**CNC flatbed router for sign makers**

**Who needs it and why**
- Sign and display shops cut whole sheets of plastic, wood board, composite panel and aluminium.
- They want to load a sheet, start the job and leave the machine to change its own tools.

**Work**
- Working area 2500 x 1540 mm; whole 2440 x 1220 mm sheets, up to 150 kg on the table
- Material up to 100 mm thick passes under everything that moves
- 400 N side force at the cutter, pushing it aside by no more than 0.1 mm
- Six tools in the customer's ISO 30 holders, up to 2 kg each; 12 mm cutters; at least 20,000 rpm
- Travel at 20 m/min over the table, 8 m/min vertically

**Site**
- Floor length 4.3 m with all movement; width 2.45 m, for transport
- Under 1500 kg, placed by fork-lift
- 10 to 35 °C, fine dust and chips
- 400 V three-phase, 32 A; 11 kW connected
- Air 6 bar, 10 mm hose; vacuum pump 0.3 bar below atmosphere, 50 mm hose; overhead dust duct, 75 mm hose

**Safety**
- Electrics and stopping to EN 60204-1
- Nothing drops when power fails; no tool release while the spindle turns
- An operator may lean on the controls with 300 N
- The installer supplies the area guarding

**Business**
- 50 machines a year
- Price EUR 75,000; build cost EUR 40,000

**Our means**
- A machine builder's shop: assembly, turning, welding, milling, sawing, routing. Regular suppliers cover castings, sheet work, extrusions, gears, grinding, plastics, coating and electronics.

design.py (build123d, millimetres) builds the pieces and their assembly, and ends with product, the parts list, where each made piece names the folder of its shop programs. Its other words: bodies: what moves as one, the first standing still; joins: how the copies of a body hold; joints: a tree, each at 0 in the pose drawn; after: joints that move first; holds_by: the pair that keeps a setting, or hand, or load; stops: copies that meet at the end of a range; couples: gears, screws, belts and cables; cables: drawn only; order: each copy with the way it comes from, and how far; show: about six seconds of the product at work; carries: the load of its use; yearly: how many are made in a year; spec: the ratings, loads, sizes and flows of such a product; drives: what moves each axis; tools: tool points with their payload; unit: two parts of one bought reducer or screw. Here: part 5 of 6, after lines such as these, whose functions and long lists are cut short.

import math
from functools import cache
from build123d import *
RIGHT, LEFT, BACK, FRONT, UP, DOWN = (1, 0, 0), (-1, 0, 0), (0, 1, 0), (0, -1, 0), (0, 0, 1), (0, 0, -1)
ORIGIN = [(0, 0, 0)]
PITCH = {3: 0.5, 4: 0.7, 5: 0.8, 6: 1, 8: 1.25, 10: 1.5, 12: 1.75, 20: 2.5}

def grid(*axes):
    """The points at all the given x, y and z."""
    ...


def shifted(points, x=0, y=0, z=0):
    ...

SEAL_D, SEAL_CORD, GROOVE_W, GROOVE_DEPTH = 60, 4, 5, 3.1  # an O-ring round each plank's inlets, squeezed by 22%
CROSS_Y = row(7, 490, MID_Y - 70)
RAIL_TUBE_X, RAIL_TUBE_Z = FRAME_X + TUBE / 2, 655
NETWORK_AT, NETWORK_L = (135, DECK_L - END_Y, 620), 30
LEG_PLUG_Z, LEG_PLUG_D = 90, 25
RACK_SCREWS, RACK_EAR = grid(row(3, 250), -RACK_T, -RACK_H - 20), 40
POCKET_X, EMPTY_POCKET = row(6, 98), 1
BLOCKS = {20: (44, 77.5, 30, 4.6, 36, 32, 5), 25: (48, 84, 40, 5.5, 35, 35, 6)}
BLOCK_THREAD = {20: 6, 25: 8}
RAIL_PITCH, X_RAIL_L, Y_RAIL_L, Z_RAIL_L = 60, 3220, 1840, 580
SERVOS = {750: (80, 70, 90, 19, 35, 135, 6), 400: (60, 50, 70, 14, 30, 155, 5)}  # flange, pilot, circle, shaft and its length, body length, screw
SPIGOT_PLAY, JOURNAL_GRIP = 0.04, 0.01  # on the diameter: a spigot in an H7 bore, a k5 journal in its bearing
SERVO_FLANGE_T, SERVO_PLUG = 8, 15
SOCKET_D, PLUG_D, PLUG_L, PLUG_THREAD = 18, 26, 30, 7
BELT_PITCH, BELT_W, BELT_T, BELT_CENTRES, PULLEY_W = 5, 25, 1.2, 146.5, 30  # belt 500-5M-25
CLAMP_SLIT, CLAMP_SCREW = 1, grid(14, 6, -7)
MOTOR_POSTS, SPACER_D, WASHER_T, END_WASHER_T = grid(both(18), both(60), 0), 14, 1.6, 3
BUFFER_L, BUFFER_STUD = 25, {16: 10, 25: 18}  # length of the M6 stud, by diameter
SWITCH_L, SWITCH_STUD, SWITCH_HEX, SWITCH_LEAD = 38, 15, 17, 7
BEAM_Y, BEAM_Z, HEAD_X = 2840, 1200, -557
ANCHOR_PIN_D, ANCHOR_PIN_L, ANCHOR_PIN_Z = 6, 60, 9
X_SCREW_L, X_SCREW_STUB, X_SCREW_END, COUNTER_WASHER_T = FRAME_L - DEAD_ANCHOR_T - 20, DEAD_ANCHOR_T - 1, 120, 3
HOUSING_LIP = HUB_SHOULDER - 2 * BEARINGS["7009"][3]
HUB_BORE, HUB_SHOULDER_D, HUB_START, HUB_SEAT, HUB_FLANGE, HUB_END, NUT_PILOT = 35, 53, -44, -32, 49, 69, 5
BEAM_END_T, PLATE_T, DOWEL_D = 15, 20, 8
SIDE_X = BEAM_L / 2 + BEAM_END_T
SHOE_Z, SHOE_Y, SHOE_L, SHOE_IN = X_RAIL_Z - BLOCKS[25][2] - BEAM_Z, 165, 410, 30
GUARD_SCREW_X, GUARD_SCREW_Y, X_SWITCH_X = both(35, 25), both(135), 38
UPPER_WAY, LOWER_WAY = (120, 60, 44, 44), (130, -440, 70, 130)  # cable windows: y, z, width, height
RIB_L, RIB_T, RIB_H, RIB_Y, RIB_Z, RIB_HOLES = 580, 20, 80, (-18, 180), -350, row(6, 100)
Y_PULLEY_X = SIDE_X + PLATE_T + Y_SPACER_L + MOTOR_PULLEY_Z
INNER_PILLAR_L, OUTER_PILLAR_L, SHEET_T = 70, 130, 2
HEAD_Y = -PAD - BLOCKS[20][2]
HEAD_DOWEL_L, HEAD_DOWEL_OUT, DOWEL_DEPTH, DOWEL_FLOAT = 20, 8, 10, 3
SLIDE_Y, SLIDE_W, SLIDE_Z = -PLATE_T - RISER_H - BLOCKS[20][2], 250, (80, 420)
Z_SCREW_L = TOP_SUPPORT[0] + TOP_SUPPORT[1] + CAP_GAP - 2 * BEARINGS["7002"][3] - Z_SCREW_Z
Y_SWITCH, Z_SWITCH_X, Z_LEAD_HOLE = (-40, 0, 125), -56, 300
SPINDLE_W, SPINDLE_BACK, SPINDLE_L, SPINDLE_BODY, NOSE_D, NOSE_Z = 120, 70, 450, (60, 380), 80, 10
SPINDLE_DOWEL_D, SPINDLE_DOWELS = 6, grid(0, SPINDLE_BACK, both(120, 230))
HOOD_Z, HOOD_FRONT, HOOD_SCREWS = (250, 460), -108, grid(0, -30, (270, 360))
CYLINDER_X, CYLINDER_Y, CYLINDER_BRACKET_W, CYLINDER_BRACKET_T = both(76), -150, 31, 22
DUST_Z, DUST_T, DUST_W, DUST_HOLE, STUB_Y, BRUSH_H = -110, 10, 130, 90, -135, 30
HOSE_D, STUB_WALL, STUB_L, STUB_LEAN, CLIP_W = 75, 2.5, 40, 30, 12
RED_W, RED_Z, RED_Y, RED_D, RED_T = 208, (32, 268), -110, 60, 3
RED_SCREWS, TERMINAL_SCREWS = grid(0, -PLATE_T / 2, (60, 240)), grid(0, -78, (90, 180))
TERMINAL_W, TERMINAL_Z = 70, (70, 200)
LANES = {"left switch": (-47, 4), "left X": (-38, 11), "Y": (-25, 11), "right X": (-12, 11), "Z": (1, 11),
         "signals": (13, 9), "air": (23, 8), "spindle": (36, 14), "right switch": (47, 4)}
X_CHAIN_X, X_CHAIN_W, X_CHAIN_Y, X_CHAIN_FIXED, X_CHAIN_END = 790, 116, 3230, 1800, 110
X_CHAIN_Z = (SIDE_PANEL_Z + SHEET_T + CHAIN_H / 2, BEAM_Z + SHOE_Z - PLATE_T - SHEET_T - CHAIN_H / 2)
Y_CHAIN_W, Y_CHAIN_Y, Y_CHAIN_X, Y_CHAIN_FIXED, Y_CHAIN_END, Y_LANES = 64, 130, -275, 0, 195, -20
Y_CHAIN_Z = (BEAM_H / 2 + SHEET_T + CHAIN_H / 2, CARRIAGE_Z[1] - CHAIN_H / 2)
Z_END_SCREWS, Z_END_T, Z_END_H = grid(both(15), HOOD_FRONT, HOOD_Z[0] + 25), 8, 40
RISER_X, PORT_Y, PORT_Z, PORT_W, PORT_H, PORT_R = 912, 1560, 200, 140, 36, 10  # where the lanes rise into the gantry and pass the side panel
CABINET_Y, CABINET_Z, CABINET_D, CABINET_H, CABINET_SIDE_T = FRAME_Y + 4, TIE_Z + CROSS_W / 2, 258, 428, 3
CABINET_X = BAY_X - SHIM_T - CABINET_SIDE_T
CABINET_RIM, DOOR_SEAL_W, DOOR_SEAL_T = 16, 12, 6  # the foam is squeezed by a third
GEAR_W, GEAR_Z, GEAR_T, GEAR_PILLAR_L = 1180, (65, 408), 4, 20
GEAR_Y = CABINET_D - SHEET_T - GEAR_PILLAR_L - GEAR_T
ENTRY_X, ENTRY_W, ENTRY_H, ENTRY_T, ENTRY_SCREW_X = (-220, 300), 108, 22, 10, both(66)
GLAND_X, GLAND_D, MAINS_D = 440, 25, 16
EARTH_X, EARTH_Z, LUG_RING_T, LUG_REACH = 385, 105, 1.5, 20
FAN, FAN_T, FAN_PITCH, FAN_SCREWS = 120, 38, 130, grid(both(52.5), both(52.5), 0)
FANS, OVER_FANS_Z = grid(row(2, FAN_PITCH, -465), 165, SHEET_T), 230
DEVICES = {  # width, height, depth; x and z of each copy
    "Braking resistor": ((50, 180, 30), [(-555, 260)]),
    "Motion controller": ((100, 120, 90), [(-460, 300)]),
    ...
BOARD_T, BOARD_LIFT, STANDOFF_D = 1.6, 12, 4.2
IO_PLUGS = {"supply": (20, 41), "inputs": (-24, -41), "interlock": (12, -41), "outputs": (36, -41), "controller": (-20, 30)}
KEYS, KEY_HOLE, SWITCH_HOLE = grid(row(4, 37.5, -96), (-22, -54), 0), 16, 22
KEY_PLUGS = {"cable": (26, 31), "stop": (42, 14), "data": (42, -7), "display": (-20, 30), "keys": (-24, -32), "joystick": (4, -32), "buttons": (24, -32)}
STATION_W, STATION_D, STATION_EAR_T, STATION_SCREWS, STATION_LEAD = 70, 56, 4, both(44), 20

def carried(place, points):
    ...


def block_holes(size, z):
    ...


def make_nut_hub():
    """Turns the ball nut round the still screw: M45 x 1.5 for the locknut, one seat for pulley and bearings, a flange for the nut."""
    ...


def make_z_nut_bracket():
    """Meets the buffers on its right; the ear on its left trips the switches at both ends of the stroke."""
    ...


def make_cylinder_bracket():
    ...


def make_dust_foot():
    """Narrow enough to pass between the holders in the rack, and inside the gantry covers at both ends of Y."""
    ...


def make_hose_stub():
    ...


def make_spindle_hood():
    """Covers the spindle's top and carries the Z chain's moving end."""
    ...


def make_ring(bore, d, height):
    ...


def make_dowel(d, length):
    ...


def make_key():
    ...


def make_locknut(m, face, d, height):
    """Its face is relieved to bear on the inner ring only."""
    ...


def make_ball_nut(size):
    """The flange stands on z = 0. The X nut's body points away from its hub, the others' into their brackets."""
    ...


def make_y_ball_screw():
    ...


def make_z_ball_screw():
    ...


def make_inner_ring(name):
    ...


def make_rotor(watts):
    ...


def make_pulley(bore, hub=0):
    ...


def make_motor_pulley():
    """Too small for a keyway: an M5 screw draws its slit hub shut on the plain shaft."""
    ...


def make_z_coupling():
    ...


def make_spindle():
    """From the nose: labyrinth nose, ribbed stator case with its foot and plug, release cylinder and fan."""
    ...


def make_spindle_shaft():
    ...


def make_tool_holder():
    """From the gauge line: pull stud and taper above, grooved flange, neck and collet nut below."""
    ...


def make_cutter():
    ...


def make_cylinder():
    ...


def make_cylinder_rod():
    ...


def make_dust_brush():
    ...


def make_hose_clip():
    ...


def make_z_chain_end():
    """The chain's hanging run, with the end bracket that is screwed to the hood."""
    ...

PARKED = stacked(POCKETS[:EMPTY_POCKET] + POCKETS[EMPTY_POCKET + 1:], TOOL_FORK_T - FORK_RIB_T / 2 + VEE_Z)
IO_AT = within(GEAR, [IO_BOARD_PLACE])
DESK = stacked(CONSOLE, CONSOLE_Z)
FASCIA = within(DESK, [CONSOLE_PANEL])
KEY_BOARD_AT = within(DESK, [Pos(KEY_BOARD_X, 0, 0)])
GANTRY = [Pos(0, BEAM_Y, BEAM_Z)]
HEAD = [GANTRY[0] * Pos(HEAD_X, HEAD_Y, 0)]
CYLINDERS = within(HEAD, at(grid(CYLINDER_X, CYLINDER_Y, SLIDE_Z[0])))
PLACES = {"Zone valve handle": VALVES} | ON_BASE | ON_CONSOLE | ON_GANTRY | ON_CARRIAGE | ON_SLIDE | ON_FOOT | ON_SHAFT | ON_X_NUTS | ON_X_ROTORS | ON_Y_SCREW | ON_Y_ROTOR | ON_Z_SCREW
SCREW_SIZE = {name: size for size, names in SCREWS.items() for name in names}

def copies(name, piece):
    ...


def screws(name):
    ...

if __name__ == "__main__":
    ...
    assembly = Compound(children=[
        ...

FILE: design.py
        *copies("Z nut bracket", make_z_nut_bracket()),  # Z nut bracket
        *screws("Z bracket screw"),  # Z bracket screw
        *copies("Z ball nut", make_ball_nut(20)),  # Z ball nut
        *screws("Z nut screw"),  # Z nut screw
        *copies("Spindle", make_spindle()),  # Spindle
        *copies("Spindle dowel", make_dowel(SPINDLE_DOWEL_D, HEAD_DOWEL_L)),  # Spindle dowel
        *screws("Spindle screw"),  # Spindle screw
        *copies("Spindle hood", make_spindle_hood()),  # Spindle hood
        *copies("Z chain end", make_z_chain_end()),  # Z chain end
        *screws("Z chain end screw"),  # Z chain end screw
        *screws("Hood screw"),  # Hood screw
        *copies("Cylinder bracket", make_cylinder_bracket()),  # Cylinder bracket
        *screws("Cylinder bracket screw"),  # Cylinder bracket screw
        *copies("Cylinder", make_cylinder()),  # Cylinder
        *copies("Dust foot", make_dust_foot()),  # Dust foot
        *copies("Dust brush", make_dust_brush()),  # Dust brush
        *screws("Brush screw"),  # Brush screw
        *copies("Hose stub", make_hose_stub()),  # Hose stub
        *copies("Foot hose clip", make_hose_clip()),  # Foot hose clip
        *copies("Cylinder rod", make_cylinder_rod()),  # Cylinder rod
        *copies("Spindle shaft", make_spindle_shaft()),  # Spindle shaft
        *copies("Tool holder", make_tool_holder()),  # Tool holder
        *copies("Cutter", make_cutter()),  # Cutter
        *copies("Nut hub", make_nut_hub()),  # Nut hub
        *copies("X ball nut", make_ball_nut(32)),  # X ball nut
        *screws("X nut screw"),  # X nut screw
        *copies("X bearing inner", make_inner_ring("7009")),  # X bearing inner
        *copies("X nut pulley", make_pulley(45 + 2 * JOURNAL_GRIP, HOUSING_LIP - HUB_SEAT - PULLEY_W)),  # X nut pulley
        *copies("X pulley key", make_key()),  # X pulley key
        *copies("X locknut", make_locknut(45, 54, 62, 12)),  # X locknut
        *copies("X rotor", make_rotor(750)),  # X rotor
        *copies("X motor pulley", make_motor_pulley()),  # X motor pulley
        *screws("X clamp screw"),  # X clamp screw
        *copies("Y ball screw", make_y_ball_screw()),  # Y ball screw
        *copies("Y bearing inner", make_inner_ring("7203")),  # Y bearing inner
        *copies("Y locknut", make_locknut(17, 24, 28, 9)),  # Y locknut
        *copies("Y screw pulley", make_pulley(14)),  # Y screw pulley
        *copies("Y pulley washer", make_ring(5.3, 20, END_WASHER_T)),  # Y pulley washer
        *screws("Y pulley screw"),  # Y pulley screw
        *copies("Y pulley key", make_key()),  # Y pulley key
        *copies("Y rotor", make_rotor(750)),  # Y rotor
        *copies("Y motor pulley", make_motor_pulley()),  # Y motor pulley
        *screws("Y clamp screw"),  # Y clamp screw
        *copies("Z ball screw", make_z_ball_screw()),  # Z ball screw
        *copies("Z bearing inner", make_inner_ring("7002")),  # Z bearing inner
        *copies("Z tail bearing inner", make_inner_ring("6002")),  # Z tail bearing inner
        *copies("Z locknut", make_locknut(15, 21, 25, 9)),  # Z locknut
        *copies("Z coupling", make_z_coupling()),  # Z coupling
        *copies("Z rotor", make_rotor(400)),  # Z rotor
    ])


# ---- Pieces

def every(*names):
    return [f"{name}-{k + 1}" for name in names for k in range(len(PLACES[name]))]


def half_of(side, *names):
    """The copies on the right (1) or the left (2) of the machine."""
    return [copy for name in names for copy in every(name)[(side - 1) * len(PLACES[name]) // 2:side * len(PLACES[name]) // 2]]


def made(material, finish, *names):
    return {name: {"folder": name.lower().replace(" ", "_"), "material": material, "finish": finish} for name in names}


def bought(what, material, finish, grams, *threads):
    return {"bought": what, "material": material, "finish": finish, "grams": grams, "threads": [one for group in threads for one in group]}


def thread(male, d, points, way, length, pitch=None):
    return [{"male": male, "d": d, "pitch": pitch or PITCH[d], "from": point, "to": Vector(point) + Vector(way) * length} for point in points]


def bearing(name, what, grams):
    return {f"{name} inner": bought(what, "steel", "steel", 0.4 * grams), f"{name} outer": bought(what, "steel", "steel", 0.6 * grams)}


def guide_block(size, grams):
    m = BLOCKS[size][6]
    return bought(f"profile rail guide block HGH{size}CA, size {size}, sealed", "steel", "steel", grams, thread(False, m, block_holes(size, BLOCKS[size][2]), DOWN, BLOCK_THREAD[size]))


def servo(what, watts, grams):
    socket = grid(SERVOS[watts][0] / 2, 0, SERVO_PLUG - SERVOS[watts][5])
    return bought(what, "aluminium", "black paint", grams, thread(True, SOCKET_D, socket, LEFT, PLUG_THREAD + 2, 1))


def buffer(d, grams):
    return bought(f"rubber buffer {d} x {BUFFER_L} with M6 stud", "rubber", "black rubber", grams, thread(True, 6, ORIGIN, DOWN, BUFFER_STUD[d]))


def panel_switch(what, finish, grams, m):
    return bought(what, "PA6", finish, grams, thread(True, m, ORIGIN, DOWN, 14, 1))


BLACK, BRIGHT = "#1c1d1f paint", "aluminium"
X_SET, Y_SET, Z_SET = (f"ball screw {size}, rolled, ends machined, with preloaded nut and wipers" for size in ("32 x 25", "25 x 25", "20 x 5"))
LARGE_SERVO = "AC servo motor 750 W 230 V 2.4 N m 3000 rpm with 17-bit encoder"
SMALL_SERVO = "AC servo motor 400 W 230 V 1.3 N m 3000 rpm with 17-bit encoder and 24 V holding brake 1.3 N m"
SPINDLE = "air-cooled tool-changing spindle motor 7.5 kW 400 V 6 N m 24000 rpm, ISO 30, with sprung tool clamp, encoder, drawbar sensors and thermistor"
CYLINDER = "pneumatic cylinder ISO 6432, bore 25, stroke 150, 6 bar, with position sensors"
X_CHAIN_SET, Y_CHAIN_SET = "cable drag chain 104 x 30, R165, with end brackets", "cable drag chain 52 x 30, R160, with end brackets"
Z_CHAIN_SET = "cable drag chain 43 x 24, least bend radius 100, with end brackets"
ZONE_VALVE = "PVC ball valve DN25 with 32 mm solvent spigots and extended stem"
PLUG = bought("keyed hybrid motor plug M18 x 1", "brass", "nickel", 50, thread(False, SOCKET_D, ORIGIN, DOWN, PLUG_THREAD, 1))
HOME_SWITCH = bought("inductive home and limit switch M12, 4 mm range on all metals, 24 V PNP", "brass", "nickel", 30, thread(True, 12, ORIGIN, DOWN, SWITCH_STUD, 1))
HOLDER = bought("ISO 30 tool holder with pull stud and ER32 collet clamp", "steel", "steel", 600)
CUTTER = bought("two-flute router cutter 6 x 60", "steel", "steel", 11)
KEY = bought("parallel key DIN 6885 5 x 5 x 20", "steel", "steel", 4)
MOTOR_PULLEY = bought("timing pulley 20-5M-25, flanged, with clamp hub, bore 19", "steel", "steel", 175, thread(False, 5, shifted(CLAMP_SCREW, y=-CLAMP_SCREW[0][1] - CLAMP_SLIT / 2), FRONT, 12))
FLAG = {"folder": "switch_flag", "material": "mild steel S235", "finish": BLACK}
PANEL_NUT = bought("panel nut M16 x 1", "brass", "nickel", 3, thread(False, KEY_HOLE, ORIGIN, UP, 3, 1))
SWITCH_NUT = bought("panel nut M22 x 1", "PA6", "black plastic", 3, thread(False, SWITCH_HOLE, ORIGIN, UP, 5, 1))

PIECES = {
    **made("mild steel S235", BLACK, "Long tube", "Left leg", "Right leg", "Rear leg", "Foot plate", "Leg tie", "Rail tube", "Rail bed", "Cross member", "Deck tab",
           "Deck packer", "Front plate", "Rear plate", "Side panel", "Port panel", "Fork channel", "Tray arm", "Stop lug", "Tool rack", "Rack cheek", "Rack ear",
           "Beam", "Beam pad", "Beam end", "Console stand", "Console post", "Console plate", "Stop foot", "Stop post"),
    **made("steel DC01", BLACK, "X chain tray", "Front panel", "Apron", "Apron floor", "Apron cheek", "Cabinet shell", "Cabinet side", "Vented cabinet side",
           "Console tray", "Console cover", "Elbow bracket", "Beam hatch"),
    **made("aluminium 5052-H32", BLACK, "Y chain tray", "Block guard", "Right inner cover", "Left inner cover", "Spindle hood"),
    **made("aluminium 5052-H32", "#e8391d paint", "Valve cover"),
    **made("galvanised steel DX51D", "zinc steel", "Gear plate", "Cabinet shim"),
    **made("mild steel S235", "zinc steel", "Dead anchor", "Tension anchor", "X bearing cap", "Y bearing cap", "Z bearing cap"),
    **made("steel C45", "zinc steel", "Tension sleeve"),
    **made("steel C45", "blackened steel", "Nut hub", "Y cartridge"),
    **made("aluminium 6063-T6", BRIGHT, "Deck plank", "Left plank", "Right plank", "Pad plank", "Side strip", "Hose stub"),
    **made("aluminium 6061-T6", BRIGHT, "Gantry shoe", "Gantry rib", "Motor plate", "X motor spacer", "Y motor spacer", "Carriage plate", "Y nut bracket", "Z riser", "Z lower support",
           "Z upper support", "Z motor bracket", "Z nut bracket", "Z plate", "Top plate", "Cylinder bracket", "Dust foot"),
    **made("aluminium 6061-T6", BLACK, "Deck cap", "Right gantry side", "Left gantry side", "Right nut housing", "Left nut housing"),
    **made("ABS", "#1c1d1f plastic", "Gantry cover"),
    **made("PETG", "black plastic", "Right belt guard", "Left belt guard"),
    **made("acetal (POM)", "black plastic", "Tool fork"),
    **made("PVC", "grey plastic", "Vacuum manifold", "Manifold lid", "Vacuum header", "Header cap", "Vacuum outlet"),
    **made("rubber EPDM", "black rubber", "Deck gasket"),
    **made("MDF", "#e6cb98 MDF", "Spoilboard", "Spoilboard strip"),
    **made("FR4", "green plastic", "IO board", "Key board"),
    "X flag": FLAG, "Y flag": FLAG,
    **{name: {"bought": size} for name, size in SCREW_SIZE.items()},
    **{name: {"bought": SCREW_SIZE[name], "finish": "zinc steel"} for name in ("Front panel screw", "Deck cap screw", "Levelling screw")},
    "Levelling nut": {"bought": "ISO4035 M12"},
    "X counter nut": {"bought": "ISO4035 M20"}, "X counter washer": {"bought": "ISO7089 M20"},
    "X motor washer": {"bought": "ISO7089 M6"}, "Y motor washer": {"bought": "ISO7089 M6"},
    "Beam dowel": {"bought": "ISO2338 8x30"}, "Anchor pin": {"bought": f"ISO2338 {ANCHOR_PIN_D}x{ANCHOR_PIN_L}"},
    "Head dowel": {"bought": f"ISO2338 {DOWEL_D}x{HEAD_DOWEL_L}"}, "Spindle dowel": {"bought": f"ISO2338 {SPINDLE_DOWEL_D}x{HEAD_DOWEL_L}"},
    "Tool fork washer": {"bought": "ISO7089 M5"},
    "Cabinet side washer": bought("thick washer DIN 7349, 5.3 x 15 x 2", "steel", "zinc steel", 2.5),
    "Manifold washer": bought("thick washer DIN 7349, 6.4 x 17 x 3", "steel", "zinc steel", 4.5),
    "Gantry cover washer": bought("large washer ISO 7093, 6.4 x 18 x 1.6", "steel", "blackened steel", 3),
    "Clinch nut": {"bought": "CLINCH M6"}, "Tray nut": {"bought": "CLINCH M6"},
    **{name: {"bought": "CLINCH M4"} for name in ("X chain nut", "Cable entry nut", "Console nut")},
    "Fan nut": {"bought": "ISO4032 M4"}, "Tool fork nut": {"bought": "ISO4032 M5"}, "Earth nut": {"bought": "ISO4032 M5"},
    "Earth stud": {"bought": "STUD M5x12", "finish": BLACK},  # only the flush head in the front panel is coated; threads and seats stay bare
    "Manifold seal": {"bought": f"ORING {SEAL_D}x{SEAL_CORD}"},
    **{name: {"bought": f"STANDOFF M3x{BOARD_LIFT}"} for name in ("IO standoff", "Key board standoff", "Display standoff")},
    "Inner pillar": bought("hexagon spacer M6 x 70, female", "steel", "zinc steel", 40, thread(False, 6, ORIGIN, UP, 14), thread(False, 6, grid(0, 0, INNER_PILLAR_L), DOWN, 14)),
    "Outer pillar": bought("hexagon spacer M6 x 130, male and female", "steel", "zinc steel", 90, thread(True, 6, ORIGIN, DOWN, 30), thread(False, 6, grid(0, 0, OUTER_PILLAR_L), DOWN, 14)),
    "Gear plate pillar": bought("hexagon spacer M6 x 20, male and female", "steel", "zinc steel", 12, thread(True, 6, ORIGIN, DOWN, 8), thread(False, 6, grid(0, 0, GEAR_PILLAR_L), DOWN, 14)),
    "X rail": bought(f"profile rail HGR25, size 25, {X_RAIL_L} long", "steel", "steel", 10300),
    "Y rail": bought(f"profile rail HGR20, size 20, {Y_RAIL_L} long", "steel", "steel", 4070),
    "Z rail": bought(f"profile rail HGR20, size 20, {Z_RAIL_L} long", "steel", "steel", 1280),
    "X block": guide_block(25, 510), "Y block": guide_block(20, 300), "Z block": guide_block(20, 300),
    "X ball screw": bought(X_SET, "steel", "steel", 19000, thread(True, 20, ORIGIN, DOWN, X_SCREW_STUB), thread(True, 20, grid(0, 0, X_SCREW_L), UP, X_SCREW_END)),
    "X ball nut": bought(X_SET, "steel", "steel", 950),
    "Y ball screw": bought(Y_SET, "steel", "steel", 6900, thread(True, 17, grid(0, 0, Y_PULLEY_X), DOWN, 21, 1), thread(True, 17, grid(0, 0, -Y_PULLEY_X), UP, 21, 1),
                           thread(False, 5, grid(0, 0, Y_PULLEY_X + PULLEY_W - 1), DOWN, 14)),
    "Y pulley washer": bought("shaft end washer 5.3 x 20 x 3", "steel", "zinc steel", 7),
    "Y ball nut": bought(Y_SET, "steel", "steel", 500),
    "Z ball screw": bought(Z_SET, "steel", "steel", 930, thread(True, 15, grid(0, 0, Z_SCREW_L + 32), DOWN, 16, 1)),
    "Z ball nut": bought(Z_SET, "steel", "steel", 350),
    **bearing("X bearing", "angular contact ball bearing 7009, 45 x 75 x 16, sealed", 250),
    **bearing("Y bearing", "angular contact ball bearing 7203, 17 x 40 x 12, sealed", 65),
    **bearing("Z bearing", "angular contact ball bearing 7002, 15 x 32 x 9, sealed", 30),
    **bearing("Z tail bearing", "deep groove ball bearing 6002-2RS, 15 x 32 x 9", 30),
    "X locknut": bought("bearing locknut KMK 9, M45 x 1.5, self-locking", "steel", "blackened steel", 120, thread(False, 45, ORIGIN, UP, 10, 1.5)),
    "Y locknut": bought("bearing locknut KMK 3, M17 x 1, self-locking", "steel", "blackened steel", 25, thread(False, 17, ORIGIN, UP, 13, 1)),
    "Z locknut": bought("bearing locknut KMK 2, M15 x 1, self-locking", "steel", "blackened steel", 15, thread(False, 15, ORIGIN, UP, 12, 1)),
    "X servo": servo(LARGE_SERVO, 750, 2200), "X rotor": bought(LARGE_SERVO, "steel", "steel", 650),
    "Y servo": servo(LARGE_SERVO, 750, 2200), "Y rotor": bought(LARGE_SERVO, "steel", "steel", 650),

    "Z servo": servo(SMALL_SERVO, 400, 1550), "Z rotor": bought(SMALL_SERVO, "steel", "steel", 350),
    "X servo plug": PLUG, "Y servo plug": PLUG, "Z servo plug": PLUG,
    "X motor pulley": MOTOR_PULLEY, "Y motor pulley": MOTOR_PULLEY, "X pulley key": KEY, "Y pulley key": KEY,
    "X nut pulley": bought("timing pulley 60-5M-25, bored 45 to order with a 5 mm keyway", "aluminium", BRIGHT, 430),
    "Y screw pulley": bought("timing pulley 60-5M-25, bore 14 with keyway", "aluminium", BRIGHT, 520),
    **{name: bought("toothed belt HTD 500-5M-25, 5 mm pitch", "rubber", "black rubber", 50) for name in ("X belt", "Y belt")},
    "Z coupling": bought("backlash-free clamp coupling 40 x 46, bores 12 and 14", "aluminium", BRIGHT, 130),
    "X buffer": buffer(25, 24), "Y buffer": buffer(25, 24), "Z buffer": buffer(16, 10),
    "X home switch": HOME_SWITCH, "Y home switch": HOME_SWITCH, "Z home switch": HOME_SWITCH,
    "Spindle": bought(SPINDLE, "aluminium", BRIGHT, 19000, thread(False, 5, shifted(HOOD_SCREWS, -SPINDLE_W / 2), RIGHT, 12), thread(False, 5, shifted(HOOD_SCREWS, SPINDLE_W / 2), LEFT, 12)),
    "Spindle shaft": bought(SPINDLE, "steel", "steel", 5000),
    "Tool holder": HOLDER, "Parked holder": HOLDER, "Cutter": CUTTER, "Parked cutter": CUTTER,
    "Cylinder": bought(CYLINDER, "stainless steel", "stainless steel", 280, thread(True, 22, ORIGIN, DOWN, 22, 1.5)),
    "Cylinder rod": bought(CYLINDER, "stainless steel", "chrome", 160, thread(True, 10, grid(0, 0, DUST_Z - SLIDE_Z[0]), UP, DUST_T, 1.25)),
    "Dust brush": bought(f"nylon strip brush, {BRUSH_H} high", "PA6", "#cfc8b8 plastic", 70),
    "Dust elbow": bought("pressed steel duct bend 75 x 1.5, 90 degrees", "mild steel S235", BLACK, 590),
    **{name: bought("worm-drive hose clip 70 to 90, 12 wide", "stainless steel", "stainless steel", 30) for name in ("Foot hose clip", "Elbow hose clip")},
    "Valve terminal": bought("valve terminal 24 V with two 3/2 solenoid valves, a 5/2 with relieving precision regulator, and sensor inputs", "aluminium", BRIGHT, 800,
                             thread(False, 5, TERMINAL_SCREWS, LEFT, 12)),
    "X chain run": bought(X_CHAIN_SET, "PA6", "black plastic", 1700), "X chain loop": bought(X_CHAIN_SET, "PA6", "black plastic", 600),
    "Y chain run": bought(Y_CHAIN_SET, "PA6", "black plastic", 750), "Y chain loop": bought(Y_CHAIN_SET, "PA6", "black plastic", 500),
    "Z chain": bought(Z_CHAIN_SET, "PA6", "black plastic", 560),
    "Z chain end": bought(Z_CHAIN_SET, "PA6", "black plastic", 200, thread(False, 5, shifted(Z_END_SCREWS, y=SHEET_T), BACK, Z_END_T)),
    "Zone valve": bought(ZONE_VALVE, "PVC", "grey plastic", 230), "Zone valve handle": bought(ZONE_VALVE, "PVC", "red plastic", 70),
    "Sign blank": {**bought("aluminium composite sign panel, 3 mm", "HDPE", "#3b3b3d plastic", 7000), "prop": True},
    "Tool length pad": bought("tool length touch pad with lead, 24 V", "stainless steel", "stainless steel", 220),
    "Braking resistor": bought("braking resistor 75 ohm 500 W with thermal cut-out", "aluminium", BRIGHT, 600),
    "Motion controller": bought("four-axis motion controller 24 V with Ethernet and RS-485", "ABS", "grey plastic", 500),
    "Servo drive": bought("AC servo drive 230 V 750 W, 15 A peak, with safe torque off, brake output and dynamic brake that closes without power", "PC", "dark grey plastic", 1400),
    "Spindle inverter": bought("spindle inverter 400 V 7.5 kW 18 A with heat sink, cooling fan and safe torque off", "PC", "dark grey plastic", 4200),
    "Power supply": bought("power supply 230 V to 24 V 10 A", "aluminium", BRIGHT, 1000),
    "Safety relay": bought("two-channel safety relay 24 V with manual reset, two instant contacts and two delayed by 3 s", "PA6", "yellow plastic", 240),
    "Standstill monitor": bought("safety standstill monitor 24 V, reading the motor's residual voltage", "PA6", "yellow plastic", 200),
    "Contactor": bought("three-pole contactor 32 A, coil 24 V", "PA6", "grey plastic", 550),
    "Circuit breaker": bought("four-pole circuit breaker C32", "PA6", "white plastic", 350),
    "Line filter": bought("three-phase and neutral line filter 400 V 36 A", "steel", "zinc steel", 1200),
    "Terminal row": bought("row of terminal blocks with earth bar and fuses, on its rail", "PA6", "grey plastic", 450),
    "Cabinet fan": bought("filter fan 120 x 38, 24 V 6 W", "PBT-GF30", "black plastic", 280),
    "Cabinet filter": bought("louvred vent with filter mat for a 120 mm fan, IP54", "ABS", "black plastic", 90),
    "Panel gasket": bought(f"self-adhesive EPDM foam gasket strip {DOOR_SEAL_W} x {DOOR_SEAL_T}", "foam", "black rubber", 35),
    "Cable entry": bought("split cable entry frame with strain-relief grommets", "PA6", "black plastic", 50),
    "Mains gland": bought("cable gland M25 x 1.5 with strain relief", "PA6", "black plastic", 15, thread(True, GLAND_D, ORIGIN, DOWN, 10, 1.5)),
    "Gland nut": bought("gland lock nut M25 x 1.5", "PA6", "black plastic", 3, thread(False, GLAND_D, ORIGIN, UP, 6, 1.5)),
    "Post grommet": bought("rubber grommet for a 25 mm hole", "rubber", "black rubber", 2),
    "Port grommet": bought("rubber edge grommet strip for 3 mm sheet", "rubber", "black rubber", 10),
    "Lead grommet": bought("push-in rubber grommet for a 3 mm lead", "rubber", "black rubber", 0.5),
    "Earth lug": bought("earth ring lug M5 with serrated lock washer", "copper", "tin", 4),
    **{name: bought("ribbed end plug for 100 x 50 hollow section", "LDPE", "black plastic", 20) for name in ("Tube plug", "Post plug")},
    "Leg plug": bought(f"ribbed blanking plug for a {LEG_PLUG_D} mm hole", "LDPE", "black plastic", 2),
    "Isolator": bought("main isolator switch, four-pole, 40 A", "PA6", "grey plastic", 300),
    "Isolator handle": bought("lockable isolator handle with 6 mm shaft", "PA6", "#f2b01c plastic", 130),
    "Air regulator": bought("air filter regulator G1/4 with gauge and pressure switch", "aluminium", "dark grey paint", 400),
    "Display": bought("graphic display module 240 x 64 with two ST7920 controllers, 5 V, green backlight", "glass", "#9fd011 plastic", 110),
    "Key button": panel_switch("push button 16 mm, momentary", "black plastic", 10, KEY_HOLE),
    "Key switch": panel_switch("key switch 16 mm", "nickel", 30, KEY_HOLE),
    "Joystick": panel_switch("four-way joystick switch 22 mm with gaiter", "black rubber", 90, SWITCH_HOLE),
    "Start button": panel_switch("push button 22 mm, blue", "#1565c8 plastic", 35, SWITCH_HOLE),
    "Hold button": panel_switch("push button 22 mm, red", "#e3202a plastic", 35, SWITCH_HOLE),
    **{name: panel_switch("emergency stop mushroom button 22 mm, two break contacts", "#e0463c plastic", 60, SWITCH_HOLE) for name in ("Emergency stop button", "Station button")},
    "Stop station": bought("surface box for one 22 mm switch, IP65, with fixed ring nut and cable gland", "PA6", "yellow plastic", 120,
                           thread(False, SWITCH_HOLE, grid(0, 0, STATION_D), DOWN, 14, 1)),
    "Stop collar": bought("emergency stop legend disc 60", "ABS", "#e9b93a plastic", 3),
    "Key button nut": PANEL_NUT, "Key switch nut": PANEL_NUT,
    "Network socket": bought("Ethernet panel socket RJ45, 22 mm", "PA6", "black plastic", 25, thread(True, SWITCH_HOLE, ORIGIN, DOWN, NETWORK_L, 1)),
    "Switch nut": SWITCH_NUT, "Network socket nut": SWITCH_NUT,
}


# ---- Joins

def joined(how, ones, others):
    """Joins each copy of the first list to its share of the second."""
    count = max(len(ones), len(others))
    return [[ones[k * len(ones) // count], others[k * len(others) // count], how] for k in range(count)]


LEGS, SIDE_PANELS = every("Right leg", "Left leg", "Rear leg"), ["Side panel-3", "Side panel-1", "Port panel-1", "Side panel-2"]
DECK = ["Left plank-1", *every("Deck plank", "Pad plank", "Right plank")]
JOINS = [
    # MIG welds: fillets, but for the side panels' butt seams, which are ground flush
    *joined("weld", LEGS, 2 * every("Long tube")),
    *joined("weld", LEGS, every("Foot plate")),
    *joined("weld", LEGS, every("Leg tie")),
    *joined("weld", LEGS, SIDE_PANELS),
    *joined("weld", SIDE_PANELS[:2], SIDE_PANELS[2:]),
    *joined("weld", SIDE_PANELS, 2 * every("Long tube")),
    *joined("weld", every("Fork channel"), SIDE_PANELS),
    *joined("weld", every("Rail tube"), every("Long tube")),
    *[join for name in ("Rail bed", "Stop lug", "X flag") for join in joined("weld", every(name), every("Rail tube"))],
    *joined("weld", every("Cross member"), len(CROSS_Y) * every("Long tube")),
    *joined("weld", every("Deck tab"), every("Cross member")[::2]),
    *joined("weld", every("Deck packer"), every("Cross member")[1::2]),
    *joined("weld", every("Front plate", "Rear plate"), 2 * every("Long tube", "Rail tube")),
    *joined("weld", ["X chain tray-1"], every("Tray arm")),
    *joined("weld", every("Beam pad", "Beam end", "Y flag"), ["Beam-1"]),
    *joined("weld", every("Console stand", "Console plate"), ["Console post-1"]),
    ["Console tray-1", "Console plate-1", "weld"],
    ["Stop foot-1", "Stop post-1", "weld"],
    # TIG corner welds
    *joined("weld", every("Apron cheek", "Rack cheek", "Cabinet side", "Vented cabinet side"), every("Apron", "Tool rack", "Cabinet shell")),
    *joined("weld", every("Apron", "Apron cheek"), ["Apron floor-1"]),
    *joined("weld", every("Apron cheek", "Apron floor"), ["Front plate-1"]),
    *joined("weld", every("Rack ear"), every("Rack cheek")),
    ["Dust elbow-1", "Elbow bracket-1", "weld"],
    ["Hose stub-1", "Dust foot-1", "weld"],
    # Solvent cement
    *joined("glue", every("Zone valve", "Vacuum manifold"), ["Manifold lid-1"]),
    *joined("glue", every("Zone valve", "Header cap", "Vacuum outlet"), ["Vacuum header-1"]),
    # Self-adhesive
    ["Panel gasket-1", "Front panel-1", "glue"],
    # Fits
    *joined("press", every("Clinch nut", "Cable entry nut"), ["Cabinet shell-1"]),
    *joined("press", every("Earth stud"), every("Gear plate", "Front panel")),
    *joined("press", every("X chain nut"), ["X chain tray-1"]),
    *joined("press", every("Tray nut"), ["Port panel-1"]),
    *joined("press", every("Console nut"), ["Console tray-1"]),
    ["Lead grommet-1", "Deck cap-1", "press"], ["Leg plug-1", "Right leg-1", "press"], ["Post plug-1", "Stop post-1", "press"],
    *joined("press", every("Tube plug"), every("Cross member")),
    *joined("press", every("IO standoff", "Key board standoff", "Display standoff"), every("Gear plate", "Console tray", "Console cover")),
    *joined("press", every("Beam dowel"), every("Beam end")),
    *joined("press", every("Head dowel"), ["Carriage plate-1"]),
    *joined("press", every("Spindle dowel"), ["Z plate-1"]),
    *joined("press", every("Anchor pin"), every("Dead anchor")),
    *joined("press", every("X bearing inner"), every("Nut hub")),
    *joined("press", every("Y bearing inner"), ["Y ball screw-1"]),
    *joined("press", every("Z bearing inner", "Z tail bearing inner"), ["Z ball screw-1"]),
    # Hose clips, coupling and pulley hubs, collets and the drawbar's gripper
    ["Foot hose clip-1", "Hose stub-1", "clamp"], *joined("clamp", every("Elbow hose clip"), ["Dust elbow-1"]),
    *joined("clamp", ["Z coupling-1"], every("Z ball screw", "Z rotor")),
    *joined("clamp", every("X motor pulley", "Y motor pulley"), every("X rotor", "Y rotor")),
    *joined("clamp", every("Tool holder", "Parked holder"), every("Cutter", "Parked cutter")),
    ["Spindle shaft-1", "Tool holder-1", "clamp"],
    # The forks' fingers
    *joined("snap", every("Parked holder"), [fork for k, fork in enumerate(every("Tool fork")) if k != EMPTY_POCKET]),
    # What lies by its own weight
    *joined("rests", ["Spoilboard-1"], DECK[1:]),
    *joined("rests", ["Spoilboard strip-1"], DECK[:2]),
    ["Sign blank-1", "Spoilboard-1", "rests"],
]


# ---- Order of assembly

def put(names, way=None, travel=100):
    return {"put": names, "from": way, "travel": travel} if way else {"put": names}


def driven(names, travel=None):
    """Steps that bring screws and the like in along their own axes, one step for each direction."""
    ways = {}
    for copy in names:
        name, _, number = copy.rpartition("-")
        way = tuple(round(v, 4) + 0 for v in PLACES[name][int(number) - 1].z_axis.direction)
        ways.setdefault((way, travel or int(SCREW_SIZE[name].split("x")[1]) + 20), []).append(copy)
    return [put(group, way, length) for (way, length), group in ways.items()]


def aside(name, steps, way, travel):
    """A group that is built on the bench and then brought in."""
    return [{"group": name, "steps": steps}, put(["@" + name], way, travel)]


def rings(name, number):
    return [f"{name} inner-{number}", f"{name} outer-{number}"]


def x_screw_steps(n):
    """One side's screw, nut drive and shoe: 1 is the right, 2 the left."""
    hand, out, dead, live = (("Right", RIGHT, FRONT, BACK), ("Left", LEFT, BACK, FRONT))[n - 1]
    hub = [put([f"{hand} nut housing-1"]), put(rings("X bearing", 2 * n - 1), BACK), put(rings("X bearing", 2 * n), BACK), put([f"X bearing cap-{n}"], BACK),
           *driven(half_of(n, "X cap screw")), put([f"Nut hub-{n}"], BACK, 120), put([f"X pulley key-{n}"], RIGHT, 20), put([f"X nut pulley-{n}"], FRONT), put([f"X locknut-{n}"], FRONT),
           {"put": [f"X belt-{n}"], "in_place": "threaded"}, put([f"{hand} belt guard-1"], FRONT), *driven(half_of(n, "Belt guard screw"))]
    screw = [put([f"X ball screw-{n}", f"X ball nut-{n}"]), *aside(f"nut hub {n}", hub, FRONT, 3200), *driven(half_of(n, "X nut screw")),
             put([f"Dead anchor-{n}"], dead), put([f"Anchor pin-{n}"], UP), put([f"X counter nut-{n}"], live, 130), put([f"X counter washer-{n}"], live, 130)]
    return [
        *aside(f"X screw {n}", screw, out, 200), *driven(half_of(n, "Dead anchor screw")),
        put([f"Tension anchor-{n}"], live, 150), *driven(half_of(n, "Tension anchor screw")), put([f"Tension sleeve-{n}"], live),
        *aside(f"shoe {n}", [put([f"Gantry shoe-{n}"]), put([f"X home switch-{n}"], UP)], DOWN, 100), *driven(half_of(n, "X block screw", "Housing foot screw")),
    ]


def motor_steps(axis, n, plate, ahead):
    """A servo with its pulley, on its plate."""
    return [put([f"{axis} servo-{n}", f"{axis} rotor-{n}"]), put([f"{axis} motor pulley-{n}"], ahead), *driven([f"{axis} clamp screw-{n}"]),
            put([f"Motor plate-{plate}"], ahead), *driven(every(f"{axis} servo screw")[4 * n - 4:4 * n])]


def inner_cover_steps(n, hand, out):
    return aside(f"inner cover {n}", [put([f"{hand} inner cover-1"]), put(half_of(n, "Inner pillar"), out), *driven(half_of(n, "Inner cover screw"))], out, 200)


def gantry_side_steps(n, hand, out):
    """One side's plate, ribs and motor."""
    side = [put([f"{hand} gantry side-1"]), put(half_of(n, "Gantry rib"), out), *driven(half_of(n, "Rib screw")), *driven([f"Y buffer-{n}"], 30)]
    return [
        *aside(f"gantry side {n}", side, out, 200), put(half_of(n, "Outer pillar"), out), *driven(half_of(n, "Shoe screw", "Housing bolt")),
        put(half_of(n, "X motor spacer"), FRONT), *aside(f"X motor {n}", motor_steps("X", n, n, BACK), FRONT, 100),
        put(half_of(n, "X motor washer"), FRONT), *driven(half_of(n, "X motor bolt")), *driven([f"X servo plug-{n}"], 30),
    ]


def y_bearing_steps(n, out):
    return [put([f"Y cartridge-{n}"], out), put(rings("Y bearing", 2 * n - 1), out), put(rings("Y bearing", 2 * n), out), put([f"Y locknut-{n}"], out)]


def cylinder_steps(n, out):
    return aside(f"cylinder {n}", [put([f"Cylinder bracket-{n}"]), put([f"Cylinder-{n}", f"Cylinder rod-{n}"], UP, 220)], out, 100)


def vent_steps(n):
    """One fan with its intake filter, and one exhaust filter."""
    intake, exhaust = every("Cabinet filter")[n - 1::len(FANS)]
    return [put([f"Cabinet fan-{n}"], UP, 60), *driven([intake], 30), *driven(half_of(n, "Fan screw")), *driven(half_of(n, "Fan nut"), 20),
            *driven([exhaust], 30), *driven(half_of(n, "Filter screw"))]


def earth_steps(n, behind, ahead):
    return [put([f"Earth stud-{n}"], behind, 30), put([f"Earth lug-{n}"], ahead, 30), put([f"Earth nut-{n}"], ahead, 30)]


def holder_steps(n):
    return [{"group": f"tool {n}", "steps": [put([f"Parked holder-{n}"]), put([f"Parked cutter-{n}"], DOWN)]}, {"put": [f"@tool {n}"], "path": [[0, 60, 0], [0, 0, 150]]}]


ORDER = [
    # The base weldment
    put(["Leg tie-1"]), put(["Right leg-1"], RIGHT), put(["Left leg-1"], LEFT), put(every("Long tube"), UP), put(every("Rear leg"), DOWN), put(["Leg tie-2"], BACK),
    put(every("Foot plate"), DOWN), *[put([panel], way) for panel, way in zip(every("Side panel"), (LEFT, LEFT, RIGHT))],
    *aside("port panel", [put(["Port panel-1"]), {"put": every("Tray nut"), "path": [[0, 0, 10], [-100, 0, 0]]}], RIGHT, 100), put(every("Fork channel"), DOWN, 60),
    put(["Rail tube-1"], RIGHT), put(["Rail tube-2"], LEFT), put(every("Rail bed")[::2], DOWN), put(every("Rail bed")[1::2], DOWN), put(every("X flag"), DOWN),
    put(["Front plate-1"], FRONT), put(["Rear plate-1"], BACK), put(every("Stop lug"), UP), put(every("Cross member"), UP), put(every("Deck tab", "Deck packer"), UP),
    *aside("apron", [put(["Apron-1"]), put(["Apron floor-1"], DOWN), put(["Apron cheek-1"], LEFT), put(["Apron cheek-2"], RIGHT)], FRONT, 100),
    put(every("Levelling nut"), UP), *driven(every("Levelling screw")), *driven(every("X buffer", "Tube plug", "Leg plug", "Port grommet"), 30),
    *aside("chain tray", [put(["X chain tray-1"]), put(every("Tray arm"), DOWN), *driven(every("X chain nut"), 30)], DOWN, 60), *driven(every("Tray screw")),
    # X rails and screws, then the deck
    put(every("X rail"), DOWN), *driven(every("X rail screw")), put(every("X block")[::2], BACK, 520), put(every("X block")[1::2], BACK, 170),
    *x_screw_steps(1), *x_screw_steps(2),
    *aside("deck", [put(["Vacuum manifold-1"]), put(["Manifold lid-1"], DOWN), put(every("Manifold seal"), UP), put(DECK, UP),
                    put(every("Manifold washer"), DOWN), *driven(every("Manifold screw")),
                    put(["Side strip-1"], RIGHT), put(["Side strip-2"], LEFT), *driven(every("Strip screw")),
                    put(["Deck gasket-1"], FRONT), put(["Deck cap-1"], FRONT), put(["Deck gasket-2"], BACK), put(["Deck cap-2"], BACK), *driven(every("Deck cap screw")),
                    *[put(list(valve), DOWN) for valve in zip(every("Zone valve"), every("Zone valve handle"))],
                    put(["Vacuum header-1"], DOWN), put(["Header cap-1"], RIGHT), put(["Header cap-2"], LEFT), put(["Vacuum outlet-1"], DOWN)], UP, 350),
    *driven(every("Plank screw")), *driven(every("Lead grommet"), 20),
    # The gantry: the beam is hung on the right side, and the left side is then brought up to it
    *inner_cover_steps(1, "Right", RIGHT), *inner_cover_steps(2, "Left", LEFT), *gantry_side_steps(1, "Right", RIGHT),
    *aside("beam", [put(["Beam-1"]), put(every("Beam pad", "Y flag"), FRONT), put(["Beam end-1"], RIGHT), put(["Beam end-2"], LEFT), put(every("Y rail"), FRONT),
                    *driven(every("Y rail screw")), put(every("Y block")[1::2], LEFT, 560), put(every("Y block")[::2], LEFT, 360)], UP, 400),
    *driven(half_of(1, "Beam dowel"), 50), *driven(half_of(1, "Beam bolt")),
    *aside("Y screw", [put(["Y ball screw-1", "Y ball nut-1"]), put(["Y nut bracket-1"], LEFT, 500), *driven(every("Y nut screw"))], LEFT, 100),
    *gantry_side_steps(2, "Left", LEFT), *driven(half_of(2, "Beam dowel"), 50), *driven(half_of(2, "Beam bolt")),
    *y_bearing_steps(1, RIGHT), put(["Y bearing cap-1"], RIGHT), *y_bearing_steps(2, LEFT), *driven(every("Y cap screw")),
    put(["Y pulley key-1"], UP, 20), put(["Y screw pulley-1"], RIGHT), put(["Y pulley washer-1"], RIGHT), *driven(every("Y pulley screw")),
    put(every("Y motor spacer"), RIGHT), *aside("Y motor", motor_steps("Y", 1, 3, RIGHT), RIGHT, 200),
    # The endless belt is slipped over its pulleys while the motor plate is slack
    {"put": ["Y belt-1"], "in_place": "wound"}, put(every("Y motor washer"), RIGHT), *driven(every("Y motor bolt")),
    {"put": ["Y servo plug-1"], "path": [PLACES["Y servo plug"][0].z_axis.direction * 10, [0, 100, 0]]}, put(["Beam hatch-1"], BACK), *driven(every("Hatch screw")),
    put(["Y chain tray-1"], UP), *driven(every("Y tray screw")),
    # The head
    *aside("carriage", [put(["Carriage plate-1"]), put(["Y home switch-1"], BACK), put(every("Z home switch", "Head dowel"), FRONT)], FRONT, 100),
    *driven(every("Y block screw", "Y bracket screw")),
    put(every("Z riser"), FRONT), put(every("Z rail"), FRONT), *driven(every("Z rail screw")), put(every("Z block")[::2], UP, 400), put(every("Z block")[1::2], UP, 200),
    *aside("Z screw", [put(["Z ball screw-1", "Z ball nut-1"]), put(["Z nut bracket-1"], DOWN, 400), *driven(every("Z nut screw")),
                       put(["Z upper support-1"], UP), put(["Z buffer-2"], DOWN, 12), put(rings("Z bearing", 1), UP), put(rings("Z bearing", 2), UP), put(["Z locknut-1"], UP),
                       put(["Z bearing cap-1"], UP), *driven(every("Z cap screw")), put(["Z coupling-1"], UP), put(["Z motor bracket-1"], UP),
                       put(rings("Z tail bearing", 1), DOWN), put(["Z lower support-1"], DOWN), put(["Z buffer-1"], UP, 30)], FRONT, 150),
    *driven(every("Z support screw")), put(["Z servo-1", "Z rotor-1"], UP), *driven(every("Z servo screw")), *driven(every("Z servo plug"), 30),
    *aside("slide", [put(["Z plate-1"]), put(every("Spindle dowel"), FRONT)], FRONT, 100), *driven(every("Z block screw", "Z bracket screw")),
    put(["Spindle-1", "Spindle shaft-1"], FRONT), *driven(every("Spindle screw")),
    put(["Spindle hood-1"], FRONT, 120), *driven(every("Hood screw")),
    *cylinder_steps(1, LEFT), *cylinder_steps(2, RIGHT), *driven(every("Cylinder bracket screw")),
    {"group": "tool", "steps": [put(["Tool holder-1"]), put(["Cutter-1"], DOWN)]}, {"put": ["@tool"], "path": [[0, 0, -80], [0, -300, 0]]},
    *aside("dust foot", [put(["Dust foot-1"]), put(["Hose stub-1"], UP), put(["Dust brush-1"], DOWN), *driven(every("Brush screw"))], DOWN, 50),
    put(["Top plate-1"], UP), *driven(every("Top plate screw")),
    # Chains and covers
    put(["Y chain run-1", "Y chain loop-1"], BACK, 150), *driven(every("Y chain screw", "Y loop screw")),
    put(["Z chain-1", "Z chain end-1"], UP, 300), *driven(every("Z chain screw", "Z chain end screw")),
    *aside("valves", [put(["Valve cover-1"]), put(["Valve terminal-1"], BACK, 150), *driven(every("Valve terminal screw"))], LEFT, 20), *driven(every("Valve cover screw")),
    *aside("elbow", [put(["Elbow bracket-1"]), put(["Dust elbow-1"], BACK)], RIGHT, 100), *driven(every("Elbow bracket screw")),
    *driven(every("Foot hose clip", "Elbow hose clip"), 30),
    put(every("Block guard"), DOWN), *driven(every("Guard screw")), {"put": ["X chain run-1", "X chain loop-1"], "in_place": "threaded"}, *driven(every("X chain screw", "X loop screw")),
    put(["Gantry cover-1"], RIGHT, 260), put(["Gantry cover-2"], LEFT, 260), *driven(every("Gantry cover washer"), 20), *driven(every("Gantry cover screw")),
    # The cabinet
    *aside("cabinet", [put(["Cabinet shell-1"]), put(["Vented cabinet side-1"], RIGHT), put(["Cabinet side-1"], LEFT),
                       *driven(every("Clinch nut", "Cable entry nut", "Mains gland"), 260), *driven(every("Gland nut"), 260), put(every("Gear plate pillar"), FRONT),
                       put(every("Cable entry"), BACK), *driven(every("Cable entry screw"))], FRONT, 350),
    put(every("Cabinet shim"), FRONT), *driven(every("Cabinet side washer"), 20), *driven(every("Cabinet floor screw", "Cabinet side screw")),
    *vent_steps(1), *vent_steps(2),
    *aside("control gear", [put(["Gear plate-1"]), put(every("IO standoff"), BACK), put(["IO board-1"], FRONT), *driven(every("IO board screw")),
                            put(every(*DEVICES), FRONT), *driven(every("Device screw")), *earth_steps(1, BACK, FRONT)], FRONT, 300),
    *driven(every("Gear plate screw")), put(["Earth lug-3"], UP, 30), *driven(every("Earth screw")), put(["Isolator-1"], FRONT, 120), *driven(every("Isolator screw")),
    put(["Isolator handle-1"], RIGHT, 150), *driven(every("Handle screw")),
    put(["Air regulator-1", "Network socket-1"], BACK), *driven(every("Regulator screw")), *driven(every("Network socket nut"), 22),
    # The front, the spoilboard and the tools
    *aside("front panel", [put(["Front panel-1"]), put(["Panel gasket-1"], BACK), *earth_steps(2, FRONT, BACK)], FRONT, 100), *driven(every("Front panel screw")),
    *aside("rack", [put(["Tool rack-1"]), put(["Rack cheek-1"], LEFT), put(["Rack cheek-2"], RIGHT), put(every("Rack ear"), BACK), put(every("Tool fork"), UP),
                    put(every("Tool fork washer"), UP), *driven(every("Tool fork screw")), *driven(every("Tool fork nut"), 30)], FRONT, 200),
    *driven(every("Rack screw")[:len(RACK_SCREWS)]), {"put": every("Rack screw")[len(RACK_SCREWS):], "path": [[0, -50, 0], [0, 0, 300]]},
    *[step for n in range(len(PARKED)) for step in holder_steps(n + 1)],
    put(every("Spoilboard", "Spoilboard strip", "Tool length pad"), UP, 50), *driven(every("Pad screw")), put(["Sign blank-1"], UP, 50),
    # The console
    put(["Console stand-1"], UP), put(["Console post-1"], UP), put(["Console plate-1"], UP),
    *aside("tray", [put(["Console tray-1"]), put(every("Key board standoff"), DOWN, 30), *driven(every("Console nut"), 20)], UP, 100), *driven(every("Post grommet"), 20),
    put(["Key board-1"], UP, 150), *driven(every("Key board screw")), *driven(every("Key switch"), 40), *driven(every("Key switch nut"), 40),
    *aside("fascia", [put(["Console cover-1"]), put(every("Display standoff"), FASCIA[0].z_axis.direction, 30), put(["Display-1"], -FASCIA[0].z_axis.direction, 20), *driven(every("Display screw")),
                      *driven(every("Key button", "Joystick", "Start button", "Hold button", "Stop collar"), 60), *driven(every("Emergency stop button"), 60),
                      *driven(every("Key button nut", "Switch nut"), 50)], UP, 200),
    *driven(every("Console screw")),
    # The stop stations
    put(["Stop foot-1"], UP), put(["Stop post-1"], UP), *driven(every("Post plug"), 30),
    *driven(every("Stop station"), 100), *driven(every("Station screw")), *driven(every("Station button"), 60),
]


# ---- Cables and hoses

def on(body, frames, *corners):
    """Corners of a cable's way in a body's frame; a fourth number is the radius of the bend there."""
    return [(body, (frames[0] * Pos(corner[:3])).position, corner[3:]) for corner in corners]


def cable(d, way, finish="black rubber"):
    """Straight from corner to corner, round bends of 3.4 diameters unless the corner has its own radius."""
    headings = [(b[1] - a[1]).normalized() for a, b in zip(way, way[1:])]
    through = [[way[0][0], way[0][1], headings[0]]]
    for (body, corner, radius), before, after in zip(way[1:], headings, headings[1:]):
        r, half = (radius or (3.4 * d,))[0], math.radians(before.get_angle(after)) / 2
        marks = [(corner, after)]
        if half > 0.01:
            reach, inward = r * math.tan(half), (after - before).normalized()
            marks = [(corner - before * reach, before), (corner + inward * (r / math.cos(half) - r), (before + after).normalized()), (corner + after * reach, after)]
        through += [[body, point, heading] for point, heading in marks if (point - through[-1][1]).length > 1]
    return {"d": d, "finish": finish, "through": through + [[way[-1][0], way[-1][1], headings[-1]]]}


FLOOR = [Location()]
GREEN_YELLOW = "#7fb238 plastic"
GEAR_FACE, CABINET_BACK = CABINET_Y + GEAR_Y, CABINET_Y + CABINET_D
OUTSIDE_X = SIDE_X + 70  # the cables' plane between a gantry side and its cover
X_PLUG = (PLACES["X servo plug"][0] * Pos(0, 0, PLUG_L)).position - GANTRY[0].position
TERMINAL_Y = RED_Y + RED_D - 12


def terminal(name, top, x=0, copy=0, depth=45):
    """A point on the upper (1) or lower (-1) terminals of a piece of control gear."""
    (_, h, d), places = DEVICES[name]
    return (places[copy][0] + x, GEAR_FACE - min(depth, d - 14), CABINET_Z + places[copy][1] + top * h / 2)


def link(d, one, other, z, finish="grey plastic"):
    """A loom in the cabinet from one terminal to another, along a duct at height z."""
    return cable(d, on("base", FLOOR, one, (*one[:2], z), (*other[:2], z), other), finish)


def short_link(d, upper, lower):
    """A loom that slants from one terminal to another just below it."""
    return cable(d, on("base", FLOOR, upper, *shifted([upper], z=-1.5 * d), *shifted([lower], z=1.5 * d), lower), "grey plastic")


def board_lead(name, other, z):
    """A loom from a plug of the input and output board to a terminal."""
    plug = carried(IO_AT[0], [(*IO_PLUGS[name], BOARD_LIFT + BOARD_T)])[0]
    return cable(4, on("base", FLOOR, plug, (plug[0], other[1], plug[2]), (plug[0], other[1], z), (*other[:2], z), other), "grey plastic")


def earth_wire(lug, x):
    """From a lug to the terminal row's earth bar."""
    bar, way = terminal("Terminal row", -1, x), on("base", [lug], *grid((LUG_REACH, LUG_REACH + 25), 0, 3))
    return cable(5, way + on("base", FLOOR, (*bar[:2], way[-1][1].Z), bar), GREEN_YELLOW)


def riser_y(lane):
    offset = LANES[lane][0]
    return SHOE_Y + offset + (5 if offset > 0 else -10)


def from_cabinet(lane, start):
    """From a terminal out through the cabinet's back, as far as the side panel's port."""
    x = ENTRY_X[0] + LANES[lane][0]
    drop = [(*start[:2], PORT_Z)] if abs(start[0] - x) > 130 else [(*start[:2], start[2] - 25), (x, start[1], PORT_Z + 60)]
    return on("base", FLOOR, start, *drop, (x, start[1], PORT_Z), (x, PORT_Y - LANES[lane][0], PORT_Z))


def x_chain_way(lane):
    """Through the port, along the X chain and up through the right shoe."""
    x, (low, high) = X_CHAIN_X + LANES[lane][0], X_CHAIN_Z
    r, y = (high - low) / 2, BEAM_Y + riser_y(lane)
    return (on("base", FLOOR, (x, PORT_Y - LANES[lane][0], PORT_Z), (x, X_CHAIN_FIXED - 130, PORT_Z), (x, X_CHAIN_FIXED - 30, low))
            + on("gantry", FLOOR, (x, X_CHAIN_Y + r, low, r), (x, X_CHAIN_Y + r, high, r), (x, y, high, 3 * LANES[lane][1]), (RISER_X, y, high, 3 * LANES[lane][1])))


def into_beam(lane):
    """Out through the right side's lower window, up, and in through its upper one."""
    y = riser_y(lane)
    return x_chain_way(lane) + on("gantry", GANTRY, (RISER_X, y, -415), (OUTSIDE_X, y, -415), (OUTSIDE_X, y, UPPER_WAY[1]))


def y_lane(lane):
    return Y_CHAIN_Y + Y_LANES + LANES[lane][0]


def to_head(lane):
    """Up behind the beam, along its tray and round the Y chain."""
    (low, high), y = Y_CHAIN_Z, y_lane(lane)
    r = (high - low) / 2
    return (x_chain_way(lane) + on("gantry", GANTRY, (RISER_X, riser_y(lane), low), (RISER_X - 110, riser_y(lane), low), (RISER_X - 330, HEAD_Y + y, low), (Y_CHAIN_FIXED, HEAD_Y + y, low))
            + on("carriage", HEAD, (Y_CHAIN_X - r, y, low, r), (Y_CHAIN_X - r, y, high, r)))


def to_valves(lane, x, z):
    y = y_lane(lane)
    return to_head(lane) + on("carriage", HEAD, (-42, y, Y_CHAIN_Z[1]), (-42, y, z), (x, y, z), (x, TERMINAL_Y, z), (x, TERMINAL_Y, TERMINAL_Z[1]))


def to_x_plug(side, y):
    """Forward over the front rib."""
    x = SIDE_X + PLATE_T + RIB_H + 10
    corners = (OUTSIDE_X, y), (OUTSIDE_X, y - 55), (x, RIB_Y[0] + RIB_T), (x, X_PLUG.Y), (X_PLUG.X, X_PLUG.Y)
    return on("gantry", GANTRY, *[(side * u, v, X_PLUG.Z) for u, v in corners])


def to_x_switch(side, y):
    z, x = SHOE_Z + SWITCH_LEAD, RAIL_TUBE_X + X_SWITCH_X + SWITCH_HEX / 2
    return on("gantry", GANTRY, (side * RISER_X, y, z + 25), (side * (RISER_X - 25), SHOE_Y, z + 25), (side * (x + 45), SHOE_Y, z + 25), (side * (x + 20), SHOE_Y, z), (side * x, SHOE_Y, z))


def lane_cable(lane, start, way):
    return cable(LANES[lane][1], from_cabinet(lane, start) + way)


def service(offset, start, *corners):
    """From a terminal out through the cabinet's second entry, clear of the fans."""
    x, z = ENTRY_X[1] + offset, OVER_FANS_Z if start[0] < FANS[-1][0] + FAN / 2 else PORT_Z
    drop = [(*start[:2], z)] if start[0] != x else []
    return on("base", FLOOR, start, *drop, (x, start[1], PORT_Z), (x, CABINET_BACK + 90, PORT_Z), *corners)


def z_switch_lead(switch, *via):
    """Up the carriage plate, through it, and down to the valve terminal."""
    corners = (Z_SWITCH_X, switch[2] + SWITCH_HEX / 2), *via, (Z_SWITCH_X, Z_LEAD_HOLE)
    return cable(4, on("carriage", HEAD, *[(x, -PLATE_T - SWITCH_LEAD, z) for x, z in corners], (Z_SWITCH_X, 15, Z_LEAD_HOLE), (-155, 15, Z_LEAD_HOLE),
                       *grid(-155, TERMINAL_Y, (Z_LEAD_HOLE, TERMINAL_Z[1]))))


def cylinder_line(x, out, z):
    """From the valve terminal over a loop to the left cylinder."""
    loop = (x, TERMINAL_Y - 15, TERMINAL_Z[1]), (x, TERMINAL_Y - 15, 430, 30), (CYLINDER_X[0] - out, CYLINDER_Y, 430, 30)
    return cable(4, on("carriage", HEAD, *loop) + on("slide", CYLINDERS, *grid((-out, -15), 0, z)), "black plastic")


def cross_line(ahead, z):
    """From the left cylinder round the spindle to the right one."""
    return cable(4, on("slide", CYLINDERS, *grid(0, (-15, -ahead), z)) + on("slide", CYLINDERS[1:], *grid(0, (-ahead, -15), z)), "black plastic")


def console_lead(place, depth, plug, pin=0, *via):
    """A sheathed lead of two or more cores from the back of a switch to a plug of the key board."""
    x, y, top = KEY_PLUGS[plug][0] + pin, KEY_PLUGS[plug][1], BOARD_LIFT + BOARD_T
    return cable(4, on("base", [place], (0, 0, -depth), (0, 0, -depth - 14)) + on("base", DESK, *via) + on("base", KEY_BOARD_AT, (x, y, top + 20), (x, y, top)), "grey plastic")


def hose(*marks):
    return {"d": HOSE_D, "finish": "#dcc48c plastic", "through": [[body, point, Vector(way).normalized()] for body, point, way in marks]}


def on_head(x, y, z):
    return (HEAD[0] * Pos(x, y, z)).position


# Supply rails
#   400 V three-phase and neutral, 32 A: mains cable 5G6 > isolator > breaker C32 > line filter > two contactors in series > inverter (18 A, set to hold the spindle to 5.5 kW) and, by a 10 A fuse each, servo drives (230 V, 4 x 5 A).
#     Every core that only the breaker protects is 6 mm2.
#   24 V, 10 A: power supply, fed from the filter ahead of the contactors > fused terminals > controller, safety relay, standstill monitor, fans, console;
#     and > IO board, with its own fuse > sensors and valves.
#   5 V, 0.5 A: converter on the key board > its microcontroller and the display.
#   Earth: the mains cable's core runs by the isolator's earth terminal to the terminal row's earth bar, which is wired to the gear plate, the front panel and the frame; each motor cable carries its own core and screen.
# Loads
#   Left X, Y, right X and Z servos: drives 1 to 4, each by one screened hybrid cable (4 x 1.5 for 15 A peak, an encoder pair, for Z a brake pair).
#   Spindle: inverter, screened 4 x 4 through all three chains. Its fan, thermistor, encoder and drawbar sensors: valve terminal > signal cable > terminal row,
#     and from there thermistor and encoder to the inverter.
#   X home switches: a lead each > IO board inputs 1, 2. Y switch, upper and lower Z switch, foot sensor: valve terminal > signal cable > inputs 3 to 6.
#   Tool length pad, air pressure switch, drawbar sensors: inputs 7 to 10. Valves for tool release, taper air and foot down: outputs 1 to 3.
#   Programs: network socket in the rear plate > controller.
# Safety, none of which passes through the controller
#   Emergency stop, category 1: two contacts in each of three buttons, joined in series at the terminal row > safety relay. Its instant contacts open the quick-stop inputs of drives and inverter, which brakes the
#     spindle into its resistor in 1.5 s. After 3 s its delayed contacts take the torque off and drop both contactors; the servo drives then short their motors' windings. The controller only reads it and passes on the reset.
#   Z brake, 0.3 A: 24 V > a delayed contact > the Z drive's brake output > brake pair. It falls in when the drive is off or trips, and when the relay drops.
#   Tool release: its valve takes 24 V only through the contacts of the standstill monitor, which reads the spindle's windings.
# Air, 6 bar: workshop hose > regulator > 8 mm line through the X and Y chains > valve terminal > tool release, taper cleaning and both foot cylinders.
#   The 5/2 valve lifts the foot with 6 bar on the rod sides, or lowers it with 0.6 bar on the cap sides: 70 N with its weight, against 30 to 50 N of seal friction.
#   That regulator relieves, so the foot floats on the work.
ISOLATOR_X = CABINET_X - 30
